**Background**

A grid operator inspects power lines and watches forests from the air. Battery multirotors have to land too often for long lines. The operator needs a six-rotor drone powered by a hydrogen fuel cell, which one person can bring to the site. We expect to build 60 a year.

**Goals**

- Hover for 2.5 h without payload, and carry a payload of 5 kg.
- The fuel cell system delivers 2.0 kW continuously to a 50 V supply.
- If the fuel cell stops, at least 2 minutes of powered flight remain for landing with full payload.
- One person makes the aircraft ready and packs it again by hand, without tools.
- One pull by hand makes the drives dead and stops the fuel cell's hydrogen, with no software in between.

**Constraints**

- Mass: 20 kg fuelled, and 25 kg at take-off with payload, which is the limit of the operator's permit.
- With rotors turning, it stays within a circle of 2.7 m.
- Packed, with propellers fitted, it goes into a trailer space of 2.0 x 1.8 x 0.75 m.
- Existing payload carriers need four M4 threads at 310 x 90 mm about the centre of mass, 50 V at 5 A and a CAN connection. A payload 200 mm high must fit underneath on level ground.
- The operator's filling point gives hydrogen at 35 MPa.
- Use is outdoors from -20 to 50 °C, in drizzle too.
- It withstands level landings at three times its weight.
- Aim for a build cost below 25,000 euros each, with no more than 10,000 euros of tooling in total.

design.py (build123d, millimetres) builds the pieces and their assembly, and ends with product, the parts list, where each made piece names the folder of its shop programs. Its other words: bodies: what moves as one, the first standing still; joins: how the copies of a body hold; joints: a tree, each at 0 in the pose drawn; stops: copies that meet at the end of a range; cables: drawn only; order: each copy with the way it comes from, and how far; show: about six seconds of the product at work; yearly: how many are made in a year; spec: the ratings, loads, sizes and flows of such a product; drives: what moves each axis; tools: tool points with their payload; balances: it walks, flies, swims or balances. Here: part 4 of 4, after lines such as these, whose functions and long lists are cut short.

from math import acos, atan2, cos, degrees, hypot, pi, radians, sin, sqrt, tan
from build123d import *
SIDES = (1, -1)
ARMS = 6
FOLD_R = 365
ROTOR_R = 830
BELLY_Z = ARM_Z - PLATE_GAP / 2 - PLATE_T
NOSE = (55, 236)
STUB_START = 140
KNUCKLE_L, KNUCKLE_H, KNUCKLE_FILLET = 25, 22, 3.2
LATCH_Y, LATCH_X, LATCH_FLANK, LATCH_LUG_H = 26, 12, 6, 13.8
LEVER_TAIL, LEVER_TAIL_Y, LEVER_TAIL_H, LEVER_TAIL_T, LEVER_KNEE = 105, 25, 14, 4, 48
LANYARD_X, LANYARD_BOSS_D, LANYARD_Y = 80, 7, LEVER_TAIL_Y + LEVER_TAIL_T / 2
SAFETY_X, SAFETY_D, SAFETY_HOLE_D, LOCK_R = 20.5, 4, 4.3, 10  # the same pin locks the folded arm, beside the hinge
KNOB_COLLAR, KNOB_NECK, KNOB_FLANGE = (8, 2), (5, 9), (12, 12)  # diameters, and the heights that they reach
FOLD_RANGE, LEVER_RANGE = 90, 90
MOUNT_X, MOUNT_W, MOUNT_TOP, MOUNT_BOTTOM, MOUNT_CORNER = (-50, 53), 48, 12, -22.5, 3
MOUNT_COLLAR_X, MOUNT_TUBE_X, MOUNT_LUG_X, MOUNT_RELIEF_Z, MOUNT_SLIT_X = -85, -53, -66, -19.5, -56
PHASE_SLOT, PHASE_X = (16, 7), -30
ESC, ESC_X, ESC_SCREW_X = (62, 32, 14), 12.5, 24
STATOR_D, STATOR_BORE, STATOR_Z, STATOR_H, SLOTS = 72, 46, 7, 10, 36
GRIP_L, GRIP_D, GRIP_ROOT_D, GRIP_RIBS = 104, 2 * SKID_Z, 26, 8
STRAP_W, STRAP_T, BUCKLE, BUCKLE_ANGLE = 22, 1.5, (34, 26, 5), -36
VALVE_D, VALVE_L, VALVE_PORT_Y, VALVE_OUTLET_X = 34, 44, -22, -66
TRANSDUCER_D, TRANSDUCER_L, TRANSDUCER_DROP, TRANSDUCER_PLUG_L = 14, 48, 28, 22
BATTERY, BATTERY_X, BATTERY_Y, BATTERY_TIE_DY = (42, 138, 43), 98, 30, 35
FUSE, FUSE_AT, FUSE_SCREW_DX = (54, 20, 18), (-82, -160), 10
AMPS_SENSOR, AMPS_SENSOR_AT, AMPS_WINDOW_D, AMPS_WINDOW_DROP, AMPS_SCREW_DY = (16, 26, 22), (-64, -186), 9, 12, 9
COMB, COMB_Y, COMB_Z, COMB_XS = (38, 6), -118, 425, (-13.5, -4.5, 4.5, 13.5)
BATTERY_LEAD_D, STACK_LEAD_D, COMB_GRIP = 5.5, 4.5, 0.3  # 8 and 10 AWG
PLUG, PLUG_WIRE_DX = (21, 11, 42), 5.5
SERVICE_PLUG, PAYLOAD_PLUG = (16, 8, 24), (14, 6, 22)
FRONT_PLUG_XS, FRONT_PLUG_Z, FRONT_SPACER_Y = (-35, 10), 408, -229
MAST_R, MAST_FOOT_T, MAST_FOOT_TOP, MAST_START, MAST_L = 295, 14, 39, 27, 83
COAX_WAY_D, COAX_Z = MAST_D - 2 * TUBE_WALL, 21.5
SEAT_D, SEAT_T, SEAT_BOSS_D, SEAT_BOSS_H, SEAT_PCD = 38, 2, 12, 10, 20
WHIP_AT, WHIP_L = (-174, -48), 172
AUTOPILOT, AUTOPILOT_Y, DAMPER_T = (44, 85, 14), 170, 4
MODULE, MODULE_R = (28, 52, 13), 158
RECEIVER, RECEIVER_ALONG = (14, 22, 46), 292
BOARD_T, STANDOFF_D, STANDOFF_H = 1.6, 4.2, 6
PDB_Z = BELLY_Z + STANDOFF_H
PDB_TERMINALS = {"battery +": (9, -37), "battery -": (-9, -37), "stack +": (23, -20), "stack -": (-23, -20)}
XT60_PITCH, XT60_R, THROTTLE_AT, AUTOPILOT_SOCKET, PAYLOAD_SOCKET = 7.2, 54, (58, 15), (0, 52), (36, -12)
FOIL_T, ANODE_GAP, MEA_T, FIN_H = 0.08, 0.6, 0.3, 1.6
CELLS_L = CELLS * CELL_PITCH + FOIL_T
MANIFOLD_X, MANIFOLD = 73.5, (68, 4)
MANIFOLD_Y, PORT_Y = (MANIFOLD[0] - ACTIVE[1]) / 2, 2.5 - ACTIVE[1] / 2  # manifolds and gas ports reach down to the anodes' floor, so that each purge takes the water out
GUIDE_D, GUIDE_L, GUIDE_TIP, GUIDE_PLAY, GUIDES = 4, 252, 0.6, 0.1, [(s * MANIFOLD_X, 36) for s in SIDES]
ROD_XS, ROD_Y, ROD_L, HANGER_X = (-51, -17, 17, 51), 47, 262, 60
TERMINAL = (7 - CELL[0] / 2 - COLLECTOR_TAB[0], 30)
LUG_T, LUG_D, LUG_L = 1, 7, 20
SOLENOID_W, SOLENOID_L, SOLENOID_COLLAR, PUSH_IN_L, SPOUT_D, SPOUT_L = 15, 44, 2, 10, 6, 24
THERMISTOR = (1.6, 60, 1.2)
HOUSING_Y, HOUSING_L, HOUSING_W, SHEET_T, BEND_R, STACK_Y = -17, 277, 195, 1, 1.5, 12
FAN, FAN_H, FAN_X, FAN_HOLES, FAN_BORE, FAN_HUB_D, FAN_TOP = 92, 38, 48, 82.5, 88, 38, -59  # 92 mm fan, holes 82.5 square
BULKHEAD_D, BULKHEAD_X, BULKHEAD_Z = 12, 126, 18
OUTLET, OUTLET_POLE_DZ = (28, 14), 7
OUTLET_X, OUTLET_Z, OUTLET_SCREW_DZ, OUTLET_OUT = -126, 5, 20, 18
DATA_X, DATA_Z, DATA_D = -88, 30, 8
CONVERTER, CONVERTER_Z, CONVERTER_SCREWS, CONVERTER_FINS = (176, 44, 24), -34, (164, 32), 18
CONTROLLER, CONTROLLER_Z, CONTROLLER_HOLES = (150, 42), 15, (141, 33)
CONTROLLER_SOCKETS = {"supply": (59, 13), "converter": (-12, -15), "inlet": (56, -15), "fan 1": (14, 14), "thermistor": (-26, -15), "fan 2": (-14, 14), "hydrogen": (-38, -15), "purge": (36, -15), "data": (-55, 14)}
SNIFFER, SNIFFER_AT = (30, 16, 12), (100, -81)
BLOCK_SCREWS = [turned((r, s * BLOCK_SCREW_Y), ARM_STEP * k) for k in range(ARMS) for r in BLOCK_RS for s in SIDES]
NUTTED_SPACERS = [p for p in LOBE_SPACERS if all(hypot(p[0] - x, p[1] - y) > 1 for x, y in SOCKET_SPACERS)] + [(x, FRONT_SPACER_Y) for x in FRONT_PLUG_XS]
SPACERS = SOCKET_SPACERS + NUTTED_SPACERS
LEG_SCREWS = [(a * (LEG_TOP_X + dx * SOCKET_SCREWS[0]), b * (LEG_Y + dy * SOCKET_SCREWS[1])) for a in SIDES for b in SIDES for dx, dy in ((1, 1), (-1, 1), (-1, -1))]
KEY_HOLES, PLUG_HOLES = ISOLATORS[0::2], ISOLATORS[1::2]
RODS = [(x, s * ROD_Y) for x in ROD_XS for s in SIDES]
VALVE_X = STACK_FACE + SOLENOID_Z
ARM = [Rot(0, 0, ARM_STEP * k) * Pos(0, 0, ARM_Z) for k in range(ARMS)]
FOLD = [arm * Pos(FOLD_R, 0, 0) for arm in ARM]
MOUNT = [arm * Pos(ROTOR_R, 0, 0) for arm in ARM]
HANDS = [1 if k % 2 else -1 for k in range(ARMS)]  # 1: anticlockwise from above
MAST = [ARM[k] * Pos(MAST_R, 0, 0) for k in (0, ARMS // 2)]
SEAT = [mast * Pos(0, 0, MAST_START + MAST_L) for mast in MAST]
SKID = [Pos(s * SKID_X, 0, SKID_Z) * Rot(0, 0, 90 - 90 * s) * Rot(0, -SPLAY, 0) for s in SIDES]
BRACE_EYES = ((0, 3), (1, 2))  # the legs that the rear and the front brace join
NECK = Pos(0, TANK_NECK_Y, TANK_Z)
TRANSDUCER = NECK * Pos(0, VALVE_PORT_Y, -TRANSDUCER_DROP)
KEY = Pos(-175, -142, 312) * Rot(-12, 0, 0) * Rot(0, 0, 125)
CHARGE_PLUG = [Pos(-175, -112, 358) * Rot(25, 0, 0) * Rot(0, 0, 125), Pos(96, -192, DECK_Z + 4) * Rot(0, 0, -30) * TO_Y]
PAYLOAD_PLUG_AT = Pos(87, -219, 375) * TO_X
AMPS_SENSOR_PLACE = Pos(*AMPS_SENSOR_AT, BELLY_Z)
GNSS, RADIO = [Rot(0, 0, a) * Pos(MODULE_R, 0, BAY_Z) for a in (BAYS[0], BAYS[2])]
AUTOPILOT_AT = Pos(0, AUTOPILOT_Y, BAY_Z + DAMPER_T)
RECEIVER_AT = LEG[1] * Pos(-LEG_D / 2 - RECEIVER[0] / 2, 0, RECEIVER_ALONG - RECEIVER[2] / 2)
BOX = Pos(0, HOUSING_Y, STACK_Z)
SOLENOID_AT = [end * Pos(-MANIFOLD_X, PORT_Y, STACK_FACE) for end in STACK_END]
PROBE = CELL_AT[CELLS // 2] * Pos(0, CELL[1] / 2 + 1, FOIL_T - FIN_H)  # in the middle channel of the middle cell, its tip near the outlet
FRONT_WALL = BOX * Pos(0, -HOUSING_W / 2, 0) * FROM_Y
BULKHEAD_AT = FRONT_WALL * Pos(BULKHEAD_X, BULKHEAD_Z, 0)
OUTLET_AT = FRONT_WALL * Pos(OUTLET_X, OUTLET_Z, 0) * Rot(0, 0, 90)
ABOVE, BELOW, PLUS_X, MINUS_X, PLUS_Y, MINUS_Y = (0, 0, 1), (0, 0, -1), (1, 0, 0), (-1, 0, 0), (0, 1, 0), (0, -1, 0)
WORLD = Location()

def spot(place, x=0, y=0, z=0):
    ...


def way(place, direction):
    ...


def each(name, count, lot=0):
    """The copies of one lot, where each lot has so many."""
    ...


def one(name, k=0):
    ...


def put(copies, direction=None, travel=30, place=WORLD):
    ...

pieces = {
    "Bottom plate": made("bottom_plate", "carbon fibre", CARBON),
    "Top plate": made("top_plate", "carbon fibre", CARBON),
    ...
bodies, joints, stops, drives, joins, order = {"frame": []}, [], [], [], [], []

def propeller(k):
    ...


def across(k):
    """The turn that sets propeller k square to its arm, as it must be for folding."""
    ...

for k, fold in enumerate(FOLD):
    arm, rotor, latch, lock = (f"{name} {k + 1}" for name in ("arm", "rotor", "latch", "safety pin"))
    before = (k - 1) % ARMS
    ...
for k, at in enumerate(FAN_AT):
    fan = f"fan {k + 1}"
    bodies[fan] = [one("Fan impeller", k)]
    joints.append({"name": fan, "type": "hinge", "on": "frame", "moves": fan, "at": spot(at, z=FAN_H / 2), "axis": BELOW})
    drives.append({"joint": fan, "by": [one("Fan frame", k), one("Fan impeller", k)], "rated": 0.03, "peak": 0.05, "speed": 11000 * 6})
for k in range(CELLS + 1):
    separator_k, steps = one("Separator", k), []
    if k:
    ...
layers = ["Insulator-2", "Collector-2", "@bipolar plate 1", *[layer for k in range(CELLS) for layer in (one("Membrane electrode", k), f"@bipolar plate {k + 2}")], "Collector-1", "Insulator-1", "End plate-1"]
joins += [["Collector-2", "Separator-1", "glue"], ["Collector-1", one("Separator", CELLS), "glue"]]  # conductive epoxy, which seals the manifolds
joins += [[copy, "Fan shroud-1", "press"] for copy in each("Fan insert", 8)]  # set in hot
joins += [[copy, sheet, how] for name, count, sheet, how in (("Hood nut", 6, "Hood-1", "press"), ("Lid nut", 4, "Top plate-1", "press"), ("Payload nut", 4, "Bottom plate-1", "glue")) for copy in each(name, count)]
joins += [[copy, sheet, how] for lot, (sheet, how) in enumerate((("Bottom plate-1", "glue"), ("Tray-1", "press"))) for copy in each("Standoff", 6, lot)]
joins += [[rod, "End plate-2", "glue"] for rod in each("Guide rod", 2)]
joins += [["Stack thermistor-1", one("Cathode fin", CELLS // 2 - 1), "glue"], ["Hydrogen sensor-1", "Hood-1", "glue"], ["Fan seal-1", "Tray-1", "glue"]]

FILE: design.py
order += [
    {"group": "fans", "steps": [put("Fan shroud-1"), put(each("Fan insert", 8), BELOW), put(["Fan frame-1", "Fan impeller-1"], BELOW), put(["Fan frame-2", "Fan impeller-2"], BELOW),
                                put(each("Fan guard", 2), BELOW), put(each("Fan screw, thread lock", 8), BELOW, 50)]},
    {"group": "hood", "steps": [put("Hood-1"), put(each("Hood nut", 3), MINUS_Y, 10), put(each("Hood nut", 3, 1), PLUS_Y, 10), put("Hydrogen sensor-1", BELOW, 125)]},
    {"group": "tray", "steps": [put("Tray-1"), put("Fan seal-1", ABOVE, 125), put(each("Standoff", 6, 1), MINUS_Y), put("Fuel cell board-1", PLUS_Y), put(each("Board screw, thread lock", 6, 1), PLUS_Y), put("Converter-1", PLUS_Y),
                                put(each("Converter screw, thread lock", 4), MINUS_Y), put(["Gas bulkhead-1", "Data socket-1"], MINUS_Y), put(["Bulkhead nut-1", "Data socket nut-1", "Power socket-1"], PLUS_Y, 20),
                                put(each("Power socket screw, thread lock", 2), MINUS_Y)]},
    {"group": "fuel cell", "steps": [put("End plate-2"), put(each("Guide rod", 2), PLUS_X), *[put(layer, PLUS_X, GUIDE_L + 5) for layer in layers], put(each("Tie rod", len(RODS)), PLUS_X, ROD_L),
                                     *[put(each(name, len(RODS), lot), end) for name in ("Rod spring washer", "Rod nut") for lot, end in enumerate((PLUS_X, MINUS_X))],
                                     put(each("Cable lug", 2), MINUS_Y), put("Terminal screw-1", MINUS_X), put("Terminal screw-2", PLUS_X), put("Terminal nut-1", PLUS_X), put("Terminal nut-2", MINUS_X),
                                     put("Inlet valve-1", PLUS_X), put("Purge valve-1", MINUS_X), put("Stack thermistor-1", ABOVE, 70),
                                     put("@fans", BELOW), put(each("Shroud screw, thread lock", 4), BELOW, 45), put("@hood", ABOVE, 125), put("@tray", BELOW, 160),
                                     put(each("Hood screw, thread lock", 3), PLUS_Y), put(each("Hood screw, thread lock", 3, 1), MINUS_Y)]},
]

for k, skid in enumerate(SKID):
    order.append({"group": f"skid {k + 1}", "steps": [put(one("Skid tube", k))]})
    for n, end in ((2 * k, PLUS_Y), (2 * k + 1, MINUS_Y)):
        tube_n, tee_n, collar_n = one("Leg tube", n), one("Skid tee", n), one("Leg collar", n)
        joins += [[tube_n, other, "clamp"] for other in (tee_n, one("Leg socket", n))] + [[tube_n, collar_n, "glue"]]
        joins += [[one("Skid tube", k), tee_n, "glue"], [one("Skid sleeve", n), one("Skid tube", k), "glue"], [one("Skid plug", n), one("Skid tube", k), "glue"]]
        order[-1]["steps"] += [put(tee_n, end, 190, skid), put(one("Skid bolt", n), PLUS_X, 40, skid), put(one("Skid nut", n), MINUS_X, 20, skid), put(one("Skid sleeve", n), end, GRIP_L + 5, skid),
                               put(one("Skid plug", n), end, 20, skid), put(tube_n, ABOVE, 45, skid), put(one("Leg screw, thread lock", 3 * n), PLUS_Y, 25, skid), put(collar_n, ABOVE, 300, skid)]

for k, (right, left) in enumerate(BRACE_EYES):
    joins += [[one("Brace tube", k), one("Brace end", n), "glue"] for n in (right, left)]
    order.append({"group": f"brace {k + 1}", "steps": [put(one("Brace tube", k)), put(one("Brace end", right), PLUS_X, 40), put(one("Brace end", left), MINUS_X, 40),
                                                       put([one("Brace cross bolt", n) for n in (right, left)], ABOVE), put([one("Brace cross nut", n) for n in (right, left)], BELOW)]})

for k, at in enumerate(MAST):
    joins += [[one("Mast foot", k), one("Stub tube", k * ARMS // 2), "clamp"], [one("Mast", k), one("Mast foot", k), "glue"], [one("Mast", k), one("Antenna seat", k), "glue"], [one("Lead bush", k), one("Mast foot", k), "glue"]]
    order.append({"group": f"mast {k + 1}", "steps": [put(one("Antenna seat", k)), put(one("Satellite antenna", k), ABOVE), put(each("Antenna screw, thread lock", 3, k), BELOW), put(one("Mast", k), BELOW), put(one("Mast foot", k), BELOW),
                                                      put(one("Lead bush", k), MINUS_X, 10, at)]})

for k, at in enumerate(ARM):
    n = k * len(MAST) // ARMS
    mast_steps = [] if k % 3 else [put(f"@mast {n + 1}", MINUS_X, 170, at), put(one("Mast screw, thread lock", n), PLUS_Y, 25, at)]
    order.append({"group": f"rooted arm {k + 1}", "steps": [put(f"@arm {k + 1}"), *mast_steps, put(one("Root block", k), MINUS_X, 125, at), put(one("Block dowel", k), ABOVE), put(one("Stub bush", k), MINUS_X, 15, at)]})

for k in range(2):
    joins += [[one("Saddle pad", k), one("Saddle", k), "glue"], [one("Battery pad", k), "Top plate-1", "glue"]]
    joins += [[one("Strap", k), "Hydrogen cylinder-1", "tie"]]  # drawn tight by its buckle, and sewn round its pins
    joins += [join for pin in each("Strap pin", 2, k) for join in ([pin, one("Saddle", k), "press"], [one("Strap", k), pin, "tie"])]
    joins += [[tie, other, "tie"] for tie in each("Battery tie", 2, k) for other in (one("Battery", k), "Top plate-1")]
    joins += [[one("Plug tie", k), other, "tie"] for other in (one("Battery plug", k), one("Spacer", len(SPACERS) - 2 + k))]
joins += [["Receiver tie-1", other, "tie"] for other in ("Remote receiver-1", "Leg tube-2")]
joins += [["Window grommet-1", "Bottom plate-1", "glue"], ["Window grommet-2", "Top plate-1", "glue"], ["Lead comb-1", "Bottom plate-1", "glue"]]
# The avionics stick on double-sided tape
joins += [[copy, "Bottom plate-1", "glue"] for copy in ("Damping pad-1", "Satellite receiver-1", "Telemetry radio-1")] + [["Flight controller-1", "Damping pad-1", "glue"]]

order += [
    {"group": "deck", "steps": [put("Top plate-1"), put(each("Lid nut", 4), BELOW), put(["Window grommet-2", *each("Plug grommet", 2)], ABOVE, 10), put(each("Saddle", 2), ABOVE), put(each("Saddle screw, thread lock", 4), BELOW),
                                put(each("Strap pin", 4), MINUS_Y, 35), put(each("Saddle pad", 2) + each("Battery pad", 2), ABOVE)]},
    {"group": "cylinder", "steps": [put("Hydrogen cylinder-1"), put("Cylinder valve-1", MINUS_Y), put("Pressure transducer-1", BELOW), put("Transducer plug-1", BELOW)]},
    put("Bottom plate-1"), put(each("Standoff", 6), BELOW), put(each("Payload nut", 4), ABOVE), put(each("Isolator", 4), BELOW), put(each("Isolator sleeve", 4), BELOW), put(each("Isolator ring", 4), ABOVE),
    put(each("Leg socket", 4), BELOW), put(each("Socket screw, thread lock", len(LEG_SCREWS)), ABOVE), put(each("Spacer", len(SPACERS)), ABOVE),
    put("Window grommet-1", ABOVE, 10), put("Lead comb-1", ABOVE), put(["Battery fuse-1", "Battery current sensor-1"], BELOW), put(each("Fuse screw, thread lock", 2) + each("Sensor screw, thread lock", 2), ABOVE),
    put("Distribution board-1", ABOVE), put(each("Board screw, thread lock", 6), ABOVE), put(["Damping pad-1", "Satellite receiver-1", "Telemetry radio-1"], ABOVE), put("Flight controller-1", ABOVE),
    put("Whip antenna-1", BELOW), put("Whip nut-1", ABOVE), *[put(f"@rooted arm {k + 1}", ABOVE, 60) for k in range(ARMS)],
    put("@deck", ABOVE), put(each("Spacer screw, thread lock", len(SPACERS)), ABOVE), put(each("Block screw", len(BLOCK_SCREWS)), ABOVE, 60),
    put(each("Block nut", len(BLOCK_SCREWS)) + each("Spacer nut", len(NUTTED_SPACERS)), BELOW, 15), put("@fuel cell", BELOW, 130),
    put(each("Isolator washer", 4), ABOVE, 50), put(each("Isolator screw, thread lock", 4), ABOVE, 65), put("Hatch lid-1", ABOVE, 40), put(each("Lid screw, thread lock", 4), ABOVE),
    *[step for k, skid in enumerate(SKID) for step in (put(f"@skid {k + 1}", BELOW, 60, skid), put([one("Leg screw, thread lock", 6 * k + n) for n in (1, 2, 4, 5)], PLUS_Y, 25, skid))],
    put("@brace 1", BELOW, 40), put("@brace 2", BELOW, 40),
    *[step for k, skid in enumerate(SKID) for step in (put(each("Brace bolt", 2, k), PLUS_Y, 30, skid), put(each("Brace nut", 2, k), MINUS_Y, 20, skid))],
    put("Remote receiver-1", MINUS_Y), {"put": ["Receiver tie-1"], "in_place": "tied"},
    put(each("Battery", 2), ABOVE, 50), {"put": each("Battery tie", 4), "in_place": "threaded"},
    put(each("Battery plug", 2), MINUS_Y), {"put": each("Plug tie", 2), "in_place": "tied"}, put("Service plug-2", ABOVE), put("Service plug-1", MINUS_X), put("Loop key-1", MINUS_X), put("Payload plug-1", BELOW),
    put("@cylinder", ABOVE, 120), {"put": each("Strap", 2), "in_place": "threaded"}, put(each("Buckle", 2), ABOVE, 20, Rot(0, BUCKLE_ANGLE, 0)),
    put([propeller(k) for k in range(ARMS)], ABOVE), put(each("Propeller cap", ARMS), ABOVE), put(each("Hub screw, thread lock", 4 * ARMS), ABOVE), put(each("Cap screw, thread lock", ARMS), ABOVE),
]

RED, DARK, GREY, HOSE = "#6e1f1c rubber", "black rubber", "dark grey rubber", "#3a3b3d plastic"


def cable(d, finish, start, end, *points, place=WORLD, on="frame", body="frame", moving=None):
    """It leaves its first point toward start and reaches its last toward end; the points from index moving on ride on body."""
    at = [Vector(p) for p in points]
    ways = [start, *[tuple((b - a).normalized() + (c - b).normalized()) for a, b, c in zip(at, at[1:], at[2:])], end]
    return {"d": d, "finish": finish, "through": [[body if moving is None or n >= moving else on, spot(place, *p), way(place, w)] for n, (p, w) in enumerate(zip(points, ways))]}


def twin(lead, apart=(0.5, 0.5, 0.5), signal=0):
    """The two cores of a small lead, side by side; signal is the side on which its signal core or twisted pair runs along."""
    cores = [*zip(SIDES, (RED, DARK))] + [(3 * signal, GREY)] * abs(signal)
    return [{"d": 1.5, "finish": finish, "through": [[body, [round(v + s * d, 3) for v, d in zip(at, apart)], heading] for body, at, heading in lead["through"]]} for s, finish in cores]


# Power: 80 cells of 107 cm2 give 52.8 V x 41 A at their rated point (0.38 A/cm2) and 48 V x 60 A at their limit (0.34 W/cm2), which leaves 2.0 and 2.7 kW after converter, fans and valves.
# Cooling: the fans draw 0.115 m3/s against 240 Pa, and the cells run 21 K over the intake at the rated point, 33 K at the limit. The board holds the current down from 70 C, which with full payload is from 37 C in the air.
# Rails, in thin-wall wire:
#   stack, 48 to 80 V, 60 A: collectors, 10 AWG, to the converter, which holds the stack's contactor and fuse
#   bus, 50 V, 38 to 53 A in hover and 150 A for seconds: converter (55 A), 10 AWG, and the two batteries in series (150 A plugs, 100 A fuse, current sensor, loop key), 8 AWG, to the distribution board
#   charging in flight: the fuel cell board reads the batteries' current and sets the converter's, so that they take 4 A (1 C) at most, up to 50 V
#   arms, 50 V, 25 A each at peak: an XT60 outlet of the distribution board, 12 AWG, to each motor controller, and three phase leads on to the stator
#   12 V, 10 A: from the converter's bus side, so that the battery starts the stack, to the fuel cell board, which drives both fans (3.75 A each) and both solenoid valves (0.25 A each)
#   armed, 12 V, 1 A: from the fuel cell board through the loop key's pilot contacts and back, to the coils of the stack's contactor and the inlet valve
#   payload, 50 V, 5 A: a fused outlet of the distribution board, and CAN from the flight controller, to the payload plug
#   5 V, 2 A: distribution board to the flight controller, which feeds satellite receiver, radio and remote receiver
#   charging on the ground: a service plug on each battery's protection board, which balances its cells
# Signals:
#   throttle: flight controller, across the distribution board, a twisted pair to each motor controller
#   avionics: a serial pair from the flight controller to satellite receiver and radio, and one core from the remote receiver
#   fuel cell board: each fan's speed input and tachometer, thermistor, hydrogen sensor, stack voltage and current, and the converter's enable and setpoint; CAN, cylinder pressure and battery current through the data socket
# Stopping: the remote stops the motors. Pulling the loop key opens the batteries and, with no software between, drops the stack's contactor and shuts the inlet valve: bus and drives are dead.
# The plugs and lugs that mate with the boards' and the modules' sockets are left off
cables = []
ESC_END = ROTOR_R + ESC_X - ESC[0] / 2
WAVE, WAVE_STEP, WAVES = 9, 36, 9  # the slack in each arm tube gives the 37 mm that the fold takes


def slack(y):
    return [(FOLD_R + 70 + WAVE_STEP * n, y, WAVE * (-1) ** n) for n in range(WAVES)]


for k, at in enumerate(ARM):
    run = dict(place=at, body=f"arm {k + 1}", moving=5)
    for s, finish in zip(SIDES, (RED, DARK)):
        y = s * XT60_PITCH / 2
        cables.append(cable(3.8, finish, PLUS_X, PLUS_X, (XT60_R + 4, y, -8), (104, y, 6), (STUB_START, y, -4), (235, y, 6), (FOLD_R - 40, y, -4),
                            (FOLD_R + 34, y, -4), *slack(y), (ROTOR_R + MOUNT_TUBE_X, y, -4), (ESC_END, s * 11, -17), **run))
    cables.append(cable(2.2, GREY, ABOVE, PLUS_X, (*THROTTLE_AT, -7), (92, 13, 9), (STUB_START, 0, 3), (235, -8, 0), (FOLD_R - 40, 0, 3),
                        (FOLD_R + 34, 0, -4), *slack(0), (ROTOR_R + MOUNT_TUBE_X, 0, -8), (ESC_END, 0, -20), **run))
    cables += [cable(3.8, DARK, MINUS_X, ABOVE, (ESC_END - ROTOR_R, y, -12), (PHASE_X, y, 2), (PHASE_X, y, MOUNT_TOP + STATOR_Z - 2), place=MOUNT[k], body=f"arm {k + 1}") for y in (-4, 0, 4)]
    # the safety pin's lanyard reaches the hole beside the hinge; its slack is tucked behind the lever
    cables.append(cable(0.8, DARK, MINUS_Y, MINUS_X, (LANYARD_X, LANYARD_Y - 2.5, LEVER_TAIL_H / 2 + 0.5), (86, 20.5, 6), (96, 21, 5), (101, 21, 0), (96, 21, -5), (60, 21.7, -5), (45, 21.5, 3), (34, 23, 14),
                        (SAFETY_X + KNOB_NECK[0] / 2, LATCH_Y, KNUCKLE_H / 2 + 4), place=FOLD[k], on=f"latch {k + 1}", body=f"safety pin {k + 1}", moving=8))

FRONT_Y, PLUG_TOP, LUG_Z = -NOSE[1] - PLUG[1] / 2, FRONT_PLUG_Z + PLUG[2], PDB_Z + 9
BATTERY_END, HOLE_X, HOLE_Y = BATTERY_Y - BATTERY[1] / 2, *PLUG_HOLES[0]
for s, x in zip((-1, 1), FRONT_PLUG_XS):
    for dx, finish in ((PLUG_WIRE_DX, RED), (-PLUG_WIRE_DX, DARK)):
        cables.append(cable(BATTERY_LEAD_D, finish, MINUS_Y, ABOVE, (s * BATTERY_X + dx, BATTERY_END, 468), (s * (HOLE_X - 1) + 0.6 * dx, HOLE_Y + 3, 448), (s * 98 + 0.5 * dx, -74 - s * dx / 2, 421), (s * 42 + dx, -104, 412),
                            (s * 25 + 0.6 * dx, -150, 410), (s * 22 + 0.6 * dx, -182, 389), (x + dx, -222, 384), (x + dx, FRONT_Y, FRONT_PLUG_Z)))
KEY_POLES = [spot(KEY, s * PLUG_WIRE_DX, 0, PLUG[2]) for s in SIDES]
FUSE_ENDS = [(FUSE_AT[0] + s * FUSE[0] / 2, FUSE_AT[1], BELLY_Z - FUSE[2] / 2) for s in SIDES]


def to_board(n, pole):
    """Through hole n of the comb to a terminal."""
    return (COMB_XS[n], COMB_Y - 8, COMB_Z), (COMB_XS[n], COMB_Y + 8, COMB_Z), (COMB_XS[n], -60, COMB_Z), (*PDB_TERMINALS[pole], LUG_Z)


def down_mast(at):
    """Round the corner in a mast's foot, on a radius of 6."""
    return [spot(at, x, 0, z) for x, z in ((1, MAST_FOOT_TOP + 20), (1.8, MAST_FOOT_TOP), (1.8, COAX_Z + 5), (0, COAX_Z + 0.8), (-4.2, COAX_Z - 0.9), (-9, COAX_Z - 0.9))]


cables += [
    # batteries to the board, and their series link through the fuse, the loop key and the current sensor
    cable(BATTERY_LEAD_D, DARK, ABOVE, PLUS_Y, (FRONT_PLUG_XS[0] - PLUG_WIRE_DX, FRONT_Y, PLUG_TOP), (-37, -222, 470), (-28, -186, 448), (-12, -156, 428), *to_board(1, "battery -")),
    cable(BATTERY_LEAD_D, DARK, ABOVE, PLUS_Y, (FRONT_PLUG_XS[1] + PLUG_WIRE_DX, FRONT_Y, PLUG_TOP), (19, -222, 470), (27, -186, 448), (12, -156, 428), *to_board(2, "battery +")),
    cable(BATTERY_LEAD_D, RED, ABOVE, MINUS_X, (FRONT_PLUG_XS[0] + PLUG_WIRE_DX, FRONT_Y, PLUG_TOP), (-22, -222, 466), (-11, -198, 446), (-8, -174, 414), (-24, -162, 393), FUSE_ENDS[0]),
    cable(BATTERY_LEAD_D, RED, MINUS_X, way(KEY, BELOW), FUSE_ENDS[1], (-142, -150, 388), (-172, -134, 378), KEY_POLES[0]),
    cable(BATTERY_LEAD_D, DARK, ABOVE, way(KEY, BELOW), (FRONT_PLUG_XS[1] - PLUG_WIRE_DX, FRONT_Y, PLUG_TOP), (6, -222, 466), (10, -198, 446), (4, -176, 412), (-18, -181, 390),
          *[spot(AMPS_SENSOR_PLACE, dx, 0, -AMPS_WINDOW_DROP) for dx in (20, 0, -14)], (-104, -172, 379), (-128, -156, 375), (-164, -143, 374), KEY_POLES[1]),
    cable(BATTERY_LEAD_D, DARK, way(KEY, BELOW), way(KEY, ABOVE), spot(KEY, PLUG_WIRE_DX), spot(KEY, 13, 0, -22), spot(KEY, 0, 0, -35), spot(KEY, -13, 0, -22), spot(KEY, -PLUG_WIRE_DX)),
    # the loop key's pilot contacts, and the current sensor
    *twin(cable(2.2, DARK, MINUS_Y, way(KEY, BELOW), spot(FRONT_WALL, DATA_X - 1.5, DATA_Z + 1.5, 12), (-100, -138, 367), (-150, -134, 370), (-170, -132, 368), spot(KEY, z=PLUG[2]))),
    cable(2.2, GREY, MINUS_Y, ABOVE, spot(FRONT_WALL, DATA_X - 1.5, DATA_Z - 1.5, 12), (-84, -150, 362), (-68, -178, 364), spot(AMPS_SENSOR_PLACE, z=-AMPS_SENSOR[2])),
    # the payload's supply and its CAN pair
    *[cable(2.5, finish, ABOVE, PLUS_X, (PAYLOAD_SOCKET[0] - 2 * s, PAYLOAD_SOCKET[1], PDB_Z + 7), (33 + 2 * s, -32, 426), (23 + 1.3 * s, -118, 416), (28 + 1.5 * s, -152, 406), (32 + 1.5 * s, -176, 386), (56, -212 + 1.5 * s, 376),
            spot(PAYLOAD_PLUG_AT, 2.5 * s)) for s, finish in zip(SIDES, (RED, DARK))],
    cable(2.2, GREY, PLUS_X, PLUS_X, spot(AUTOPILOT_AT, AUTOPILOT[0] / 2, -24, 7), (36, 134, 412), (38, 100, 418), (42, 40, 432), (38, -70, 430), (35, -118, 420), (35, -152, 406), (37, -176, 386), (58, -210, 380), spot(PAYLOAD_PLUG_AT, -5.5)),
    # charging leads; the right one has both cores in one sheath
    *[cable(3, finish, MINUS_Y, way(CHARGE_PLUG[0], BELOW), (-BATTERY_X - 15 - 2 * s, BATTERY_END, 474), (-HOLE_X - 6, HOLE_Y + 2 * s, 448), (-120 - 2 * s, -80 + 2 * s, 424), (-146 - 2 * s, -124 + 2 * s, 420),
            (-168 - 2 * s, -138 + 2 * s, 402), spot(CHARGE_PLUG[0], s * XT60_PITCH / 2, 0, 20)) for s, finish in zip(SIDES, (RED, DARK))],
    cable(5, DARK, MINUS_Y, way(CHARGE_PLUG[1], BELOW), (BATTERY_X + 16, BATTERY_END, 474), (120, -95, 458), (120, -146, 448), spot(CHARGE_PLUG[1], z=SERVICE_PLUG[2])),
    # converter's output, outside the housing
    *[cable(STACK_LEAD_D, finish, MINUS_Y, PLUS_Y, spot(OUTLET_AT, dz, 0, OUTLET_OUT), (-108, -153, 341 + dz), (-62, -152, 349 + dz), (COMB_XS[n] - 14, -150, 374), (COMB_XS[n], -150, 403), *to_board(n, pole))
      for dz, n, pole, finish in ((-OUTLET_POLE_DZ, 3, "stack +", RED), (OUTLET_POLE_DZ, 0, "stack -", DARK))],
    # hydrogen, from the regulator round the nose to the housing
    cable(6, HOSE, MINUS_X, PLUS_Y, spot(NECK, VALVE_OUTLET_X, VALVE_PORT_Y), (-108, -254, 552), (-140, -246, 528), (-112, -232, 499), (-50, -223, 490), (35, -232, 502), (84, -252, 482), (103, -264, 438),
          (96, -254, 392), (104, -200, 332), (120, -160, 344), spot(BULKHEAD_AT, z=12)),
    # cylinder pressure, CAN and the avionics
    cable(3, DARK, BELOW, PLUS_Y, spot(TRANSDUCER, z=-TRANSDUCER_L - TRANSDUCER_PLUG_L), (-6, -254, 410), (-14, -236, 370), (-62, -172, 352), spot(FRONT_WALL, DATA_X + 1.5, DATA_Z - 1.5, 12)),
    cable(3, GREY, MINUS_Y, PLUS_Y, spot(FRONT_WALL, DATA_X + 1.5, DATA_Z + 1.5, 12), (-74, -141, 368), (-44, -142, 378), (-34, -141, 402), (-32, -105, 426), (-33, -60, 431), (-34, 40, 433), (-15, 108, 415), spot(AUTOPILOT_AT, -15, 3 - AUTOPILOT[1] / 2, 7)),
    cable(3.5, GREY, ABOVE, PLUS_Y, (*AUTOPILOT_SOCKET, PDB_Z + 7), (-1, 69, 428), (-3, 100, 417), spot(AUTOPILOT_AT, -5, 3 - AUTOPILOT[1] / 2, 7)),
    *twin(cable(2.5, GREY, way(GNSS, MINUS_Y), PLUS_Y, spot(GNSS, -5, 3 - MODULE[1] / 2, 6.5), (142, 36, 411), (112, 42, 418), (30, 88, 416), spot(AUTOPILOT_AT, 5, 3 - AUTOPILOT[1] / 2, 7)), signal=1),
    *twin(cable(2.5, GREY, way(RADIO, MINUS_Y), PLUS_X, spot(RADIO, -5, 3 - MODULE[1] / 2, 6.5), (-142, -36, 411), (-112, -26, 424), (-84, 45, 424), (-40, 112, 413), (-36, 136, 412), spot(AUTOPILOT_AT, -AUTOPILOT[0] / 2, -24, 7)), signal=1),
    *twin(cable(2.2, DARK, way(RECEIVER_AT, ABOVE), PLUS_Y, spot(RECEIVER_AT, z=RECEIVER[2]), (138, -170, 330), (96, -160, 376), (32, -160, 394), (30, -118, 426), (32, -70, 431), (36, 40, 433), (15, 108, 415), spot(AUTOPILOT_AT, 15, 3 - AUTOPILOT[1] / 2, 7)), signal=1),
    # antenna leads
    cable(1.8, DARK, BELOW, way(GNSS, PLUS_Y), spot(SEAT[0], z=SEAT_T), *down_mast(MAST[0]), (274, 12, 437), (258, 31, 424), (226, 32, 418), (176, 34, 410), spot(GNSS, 5, 3 - MODULE[1] / 2, 6.5)),
    cable(1.8, DARK, BELOW, way(GNSS, PLUS_X), spot(SEAT[1], z=SEAT_T), *down_mast(MAST[1]), (-274, -16, 434), (-262, -48, 414), (-222, -66, 410), (-170, -70, 426), (-90, -40, 434),
          (0, 16, 434), (96, 54, 416), spot(GNSS, -MODULE[0] / 2, 0, 6.5)),
    cable(1.8, DARK, ABOVE, way(RADIO, PLUS_Y), (*WHIP_AT, BELLY_Z + 9), (-172, -40, 420), (-162, -40, 412), spot(RADIO, 5, 3 - MODULE[1] / 2, 6.5)),
]

# Inside the housing, from its middle
BOARD_TOP, CONVERTER_TOP = STANDOFF_H + BOARD_T - HOUSING_W / 2, CONVERTER_Z + CONVERTER[1] / 2


def from_board(d, socket, end, *points):
    x, y = CONTROLLER_SOCKETS[socket]
    return cable(d, GREY, PLUS_Y, end, (x, BOARD_TOP, CONTROLLER_Z - y), (x, BOARD_TOP + 7, CONTROLLER_Z - y), *points, place=BOX)


# What runs between tray and stack lies in loops, so that the tray can be let down 80 mm and unplugged.
LUG_END, VALVE_Y = (CELLS_L / 2 - LUG_D / 2, STACK_Y + TERMINAL[0], TERMINAL[1] - LUG_L), MANIFOLD_X - SOLENOID_W / 2
cables += [
    *[cable(STACK_LEAD_D, finish, BELOW, BELOW, (s * LUG_END[0], *LUG_END[1:]), *[(s * x, y, z) for x, z in ((85, -6), (66, 12), (42, crest - 9), (2, crest), (-42, crest - 9), (-68, 8), (-68, CONVERTER_TOP))], place=BOX)
      for s, y, crest, finish in ((1, -74.8, 40, RED), (-1, -79.3, 45, DARK))],
    *[cable(STACK_LEAD_D, finish, MINUS_X, MINUS_Y, (-CONVERTER[0] / 2, -84, low), (-112, -83, low), (OUTLET_X, -66, low), (OUTLET_X, (high - low) / 2 - 66, (high + low) / 2), (OUTLET_X, -66, high), (OUTLET_X, 19 - HOUSING_W / 2, high), place=BOX)
      for low, high, finish in ((-33, OUTLET_Z - OUTLET_POLE_DZ, RED), (-44, OUTLET_Z + OUTLET_POLE_DZ, DARK))],
    cable(6, HOSE, PLUS_Y, MINUS_Y, (BULKHEAD_X, 12 - HOUSING_W / 2, BULKHEAD_Z), (BULKHEAD_X, 30, BULKHEAD_Z), (VALVE_X, 54, -6), (VALVE_X, 30, PORT_Y + SOLENOID_W / 2), (VALVE_X, STACK_Y - VALVE_Y + PUSH_IN_L, PORT_Y + SOLENOID_W / 2), place=BOX),
    *[cable(2.2, finish, PLUS_Y, BELOW, (x, BOARD_TOP, CONTROLLER_Z - CONTROLLER_SOCKETS["supply"][1]), (x, -82, 2), (x, -75, -5), (x, -75, CONVERTER_TOP), place=BOX)
      for x, finish in ((CONTROLLER_SOCKETS["supply"][0] + 2, RED), (CONTROLLER_SOCKETS["supply"][0] - 2, DARK))],
    from_board(2.5, "converter", BELOW, (-20, -74, 24), (-52, -75, 2), (-59, -75, CONVERTER_TOP)),
    *[core for s, fan in zip(SIDES, ("fan 1", "fan 2"))
      for core in twin(from_board(2.5, fan, PLUS_Y, (s * 14, -72, -4), (s * 13, -69.7, -16), (s * 12, -69.7, -50), (s * 10, -61, -60.5), (s * 10, -52, -60.7), (s * 10, STACK_Y - FAN / 2, -60.7)), (0.8, 0, 0), signal=-s)],
    *twin(from_board(2.5, "inlet", PLUS_Y, (60, -76, 24), (76, -84, 6), (100, -88, -9), (120, -86, -10), (VALVE_X, -78, -10), (VALVE_X, STACK_Y - VALVE_Y - SOLENOID_W, -10))),
    *twin(from_board(2.5, "purge", PLUS_Y, (28, -72, 24), (-20, -71, 16), (-70, -72, 42), (-112, -78, 46), (-130, -60, 36), (-129, 20, 24), (-VALVE_X, 62, -6), (-VALVE_X, STACK_Y + VALVE_Y, -10))),
    *twin(from_board(2, "thermistor", BELOW, (-27, -72, 22), (-24, -71, -2), (-12, -71, -6), (-5, -71, 8), (-2, -72, 38), (-1, -65, 48), (-1, -54, 50.6), (-1, -39, 50.8), (-1, -5, 50.8), (-1, 5, 50.2), spot(BOX.inverse() * PROBE, z=THERMISTOR[2] / 2)), (0.8, 0, 0)),
    *twin(from_board(2, "hydrogen", PLUS_X, (-32, -74, 22), (8, -73, 2), (46, -84, 40), (70, -84, 47), (SNIFFER_AT[0] - SNIFFER[0] / 2, SNIFFER_AT[1], 47)), signal=1),
    from_board(3, "data", MINUS_Y, (-62, -73, 8), (-82, -73, 25), (DATA_X, 12 - HOUSING_W / 2, DATA_Z)),
]

product = {
    "name": "Hydrogen fuel cell hexacopter drone",
    "yearly": 60,
    "pieces": pieces,
    "bodies": bodies,
    "joins": joins,
    "joints": joints,
    "stops": stops,
    "drives": drives,
    "tools": [{"on": "Bottom plate-1", "at": [0, 0, BELLY_Z], "payload_kg": 5}],  # amid the four payload nuts
    "balances": True,
    "cables": cables,
    "order": order,
    "show": [
        {"move": {f"rotor {k + 1}": across(k) for k in range(ARMS)} | {f"safety pin {k + 1}": KNUCKLE_H + 5 for k in range(ARMS)}, "seconds": 0.5},
        {"move": {f"latch {k + 1}": LEVER_RANGE for k in range(ARMS)}, "seconds": 0.4},
        {"move": {f"fold {k + 1}": FOLD_RANGE for k in range(ARMS)}, "seconds": 1.1},
        {"move": {f"fold {k + 1}": 0 for k in range(ARMS)}, "seconds": 1.1},
        {"move": {f"latch {k + 1}": 0 for k in range(ARMS)}, "seconds": 0.4},
        {"move": {f"safety pin {k + 1}": 0 for k in range(ARMS)}, "seconds": 0.3},
        {"move": {f"rotor {k + 1}": 1800 * HANDS[k] for k in range(ARMS)} | {"fan 1": 2520, "fan 2": 2520}, "seconds": 3, "steady": True},
    ],
    "spec": {"grams": 20000, "volts": 50, "watts": 2000, "run_hours": 2.5, "use": "outdoor", "celsius": [-20, 50], "rpm": 2500,
             "flows": [{"of": "hydrogen", "bar": 0.5, "in": spot(SOLENOID_AT[0], z=-8), "out": spot(SOLENOID_AT[1], z=-8), "bore": ANODE_GAP}]},
}
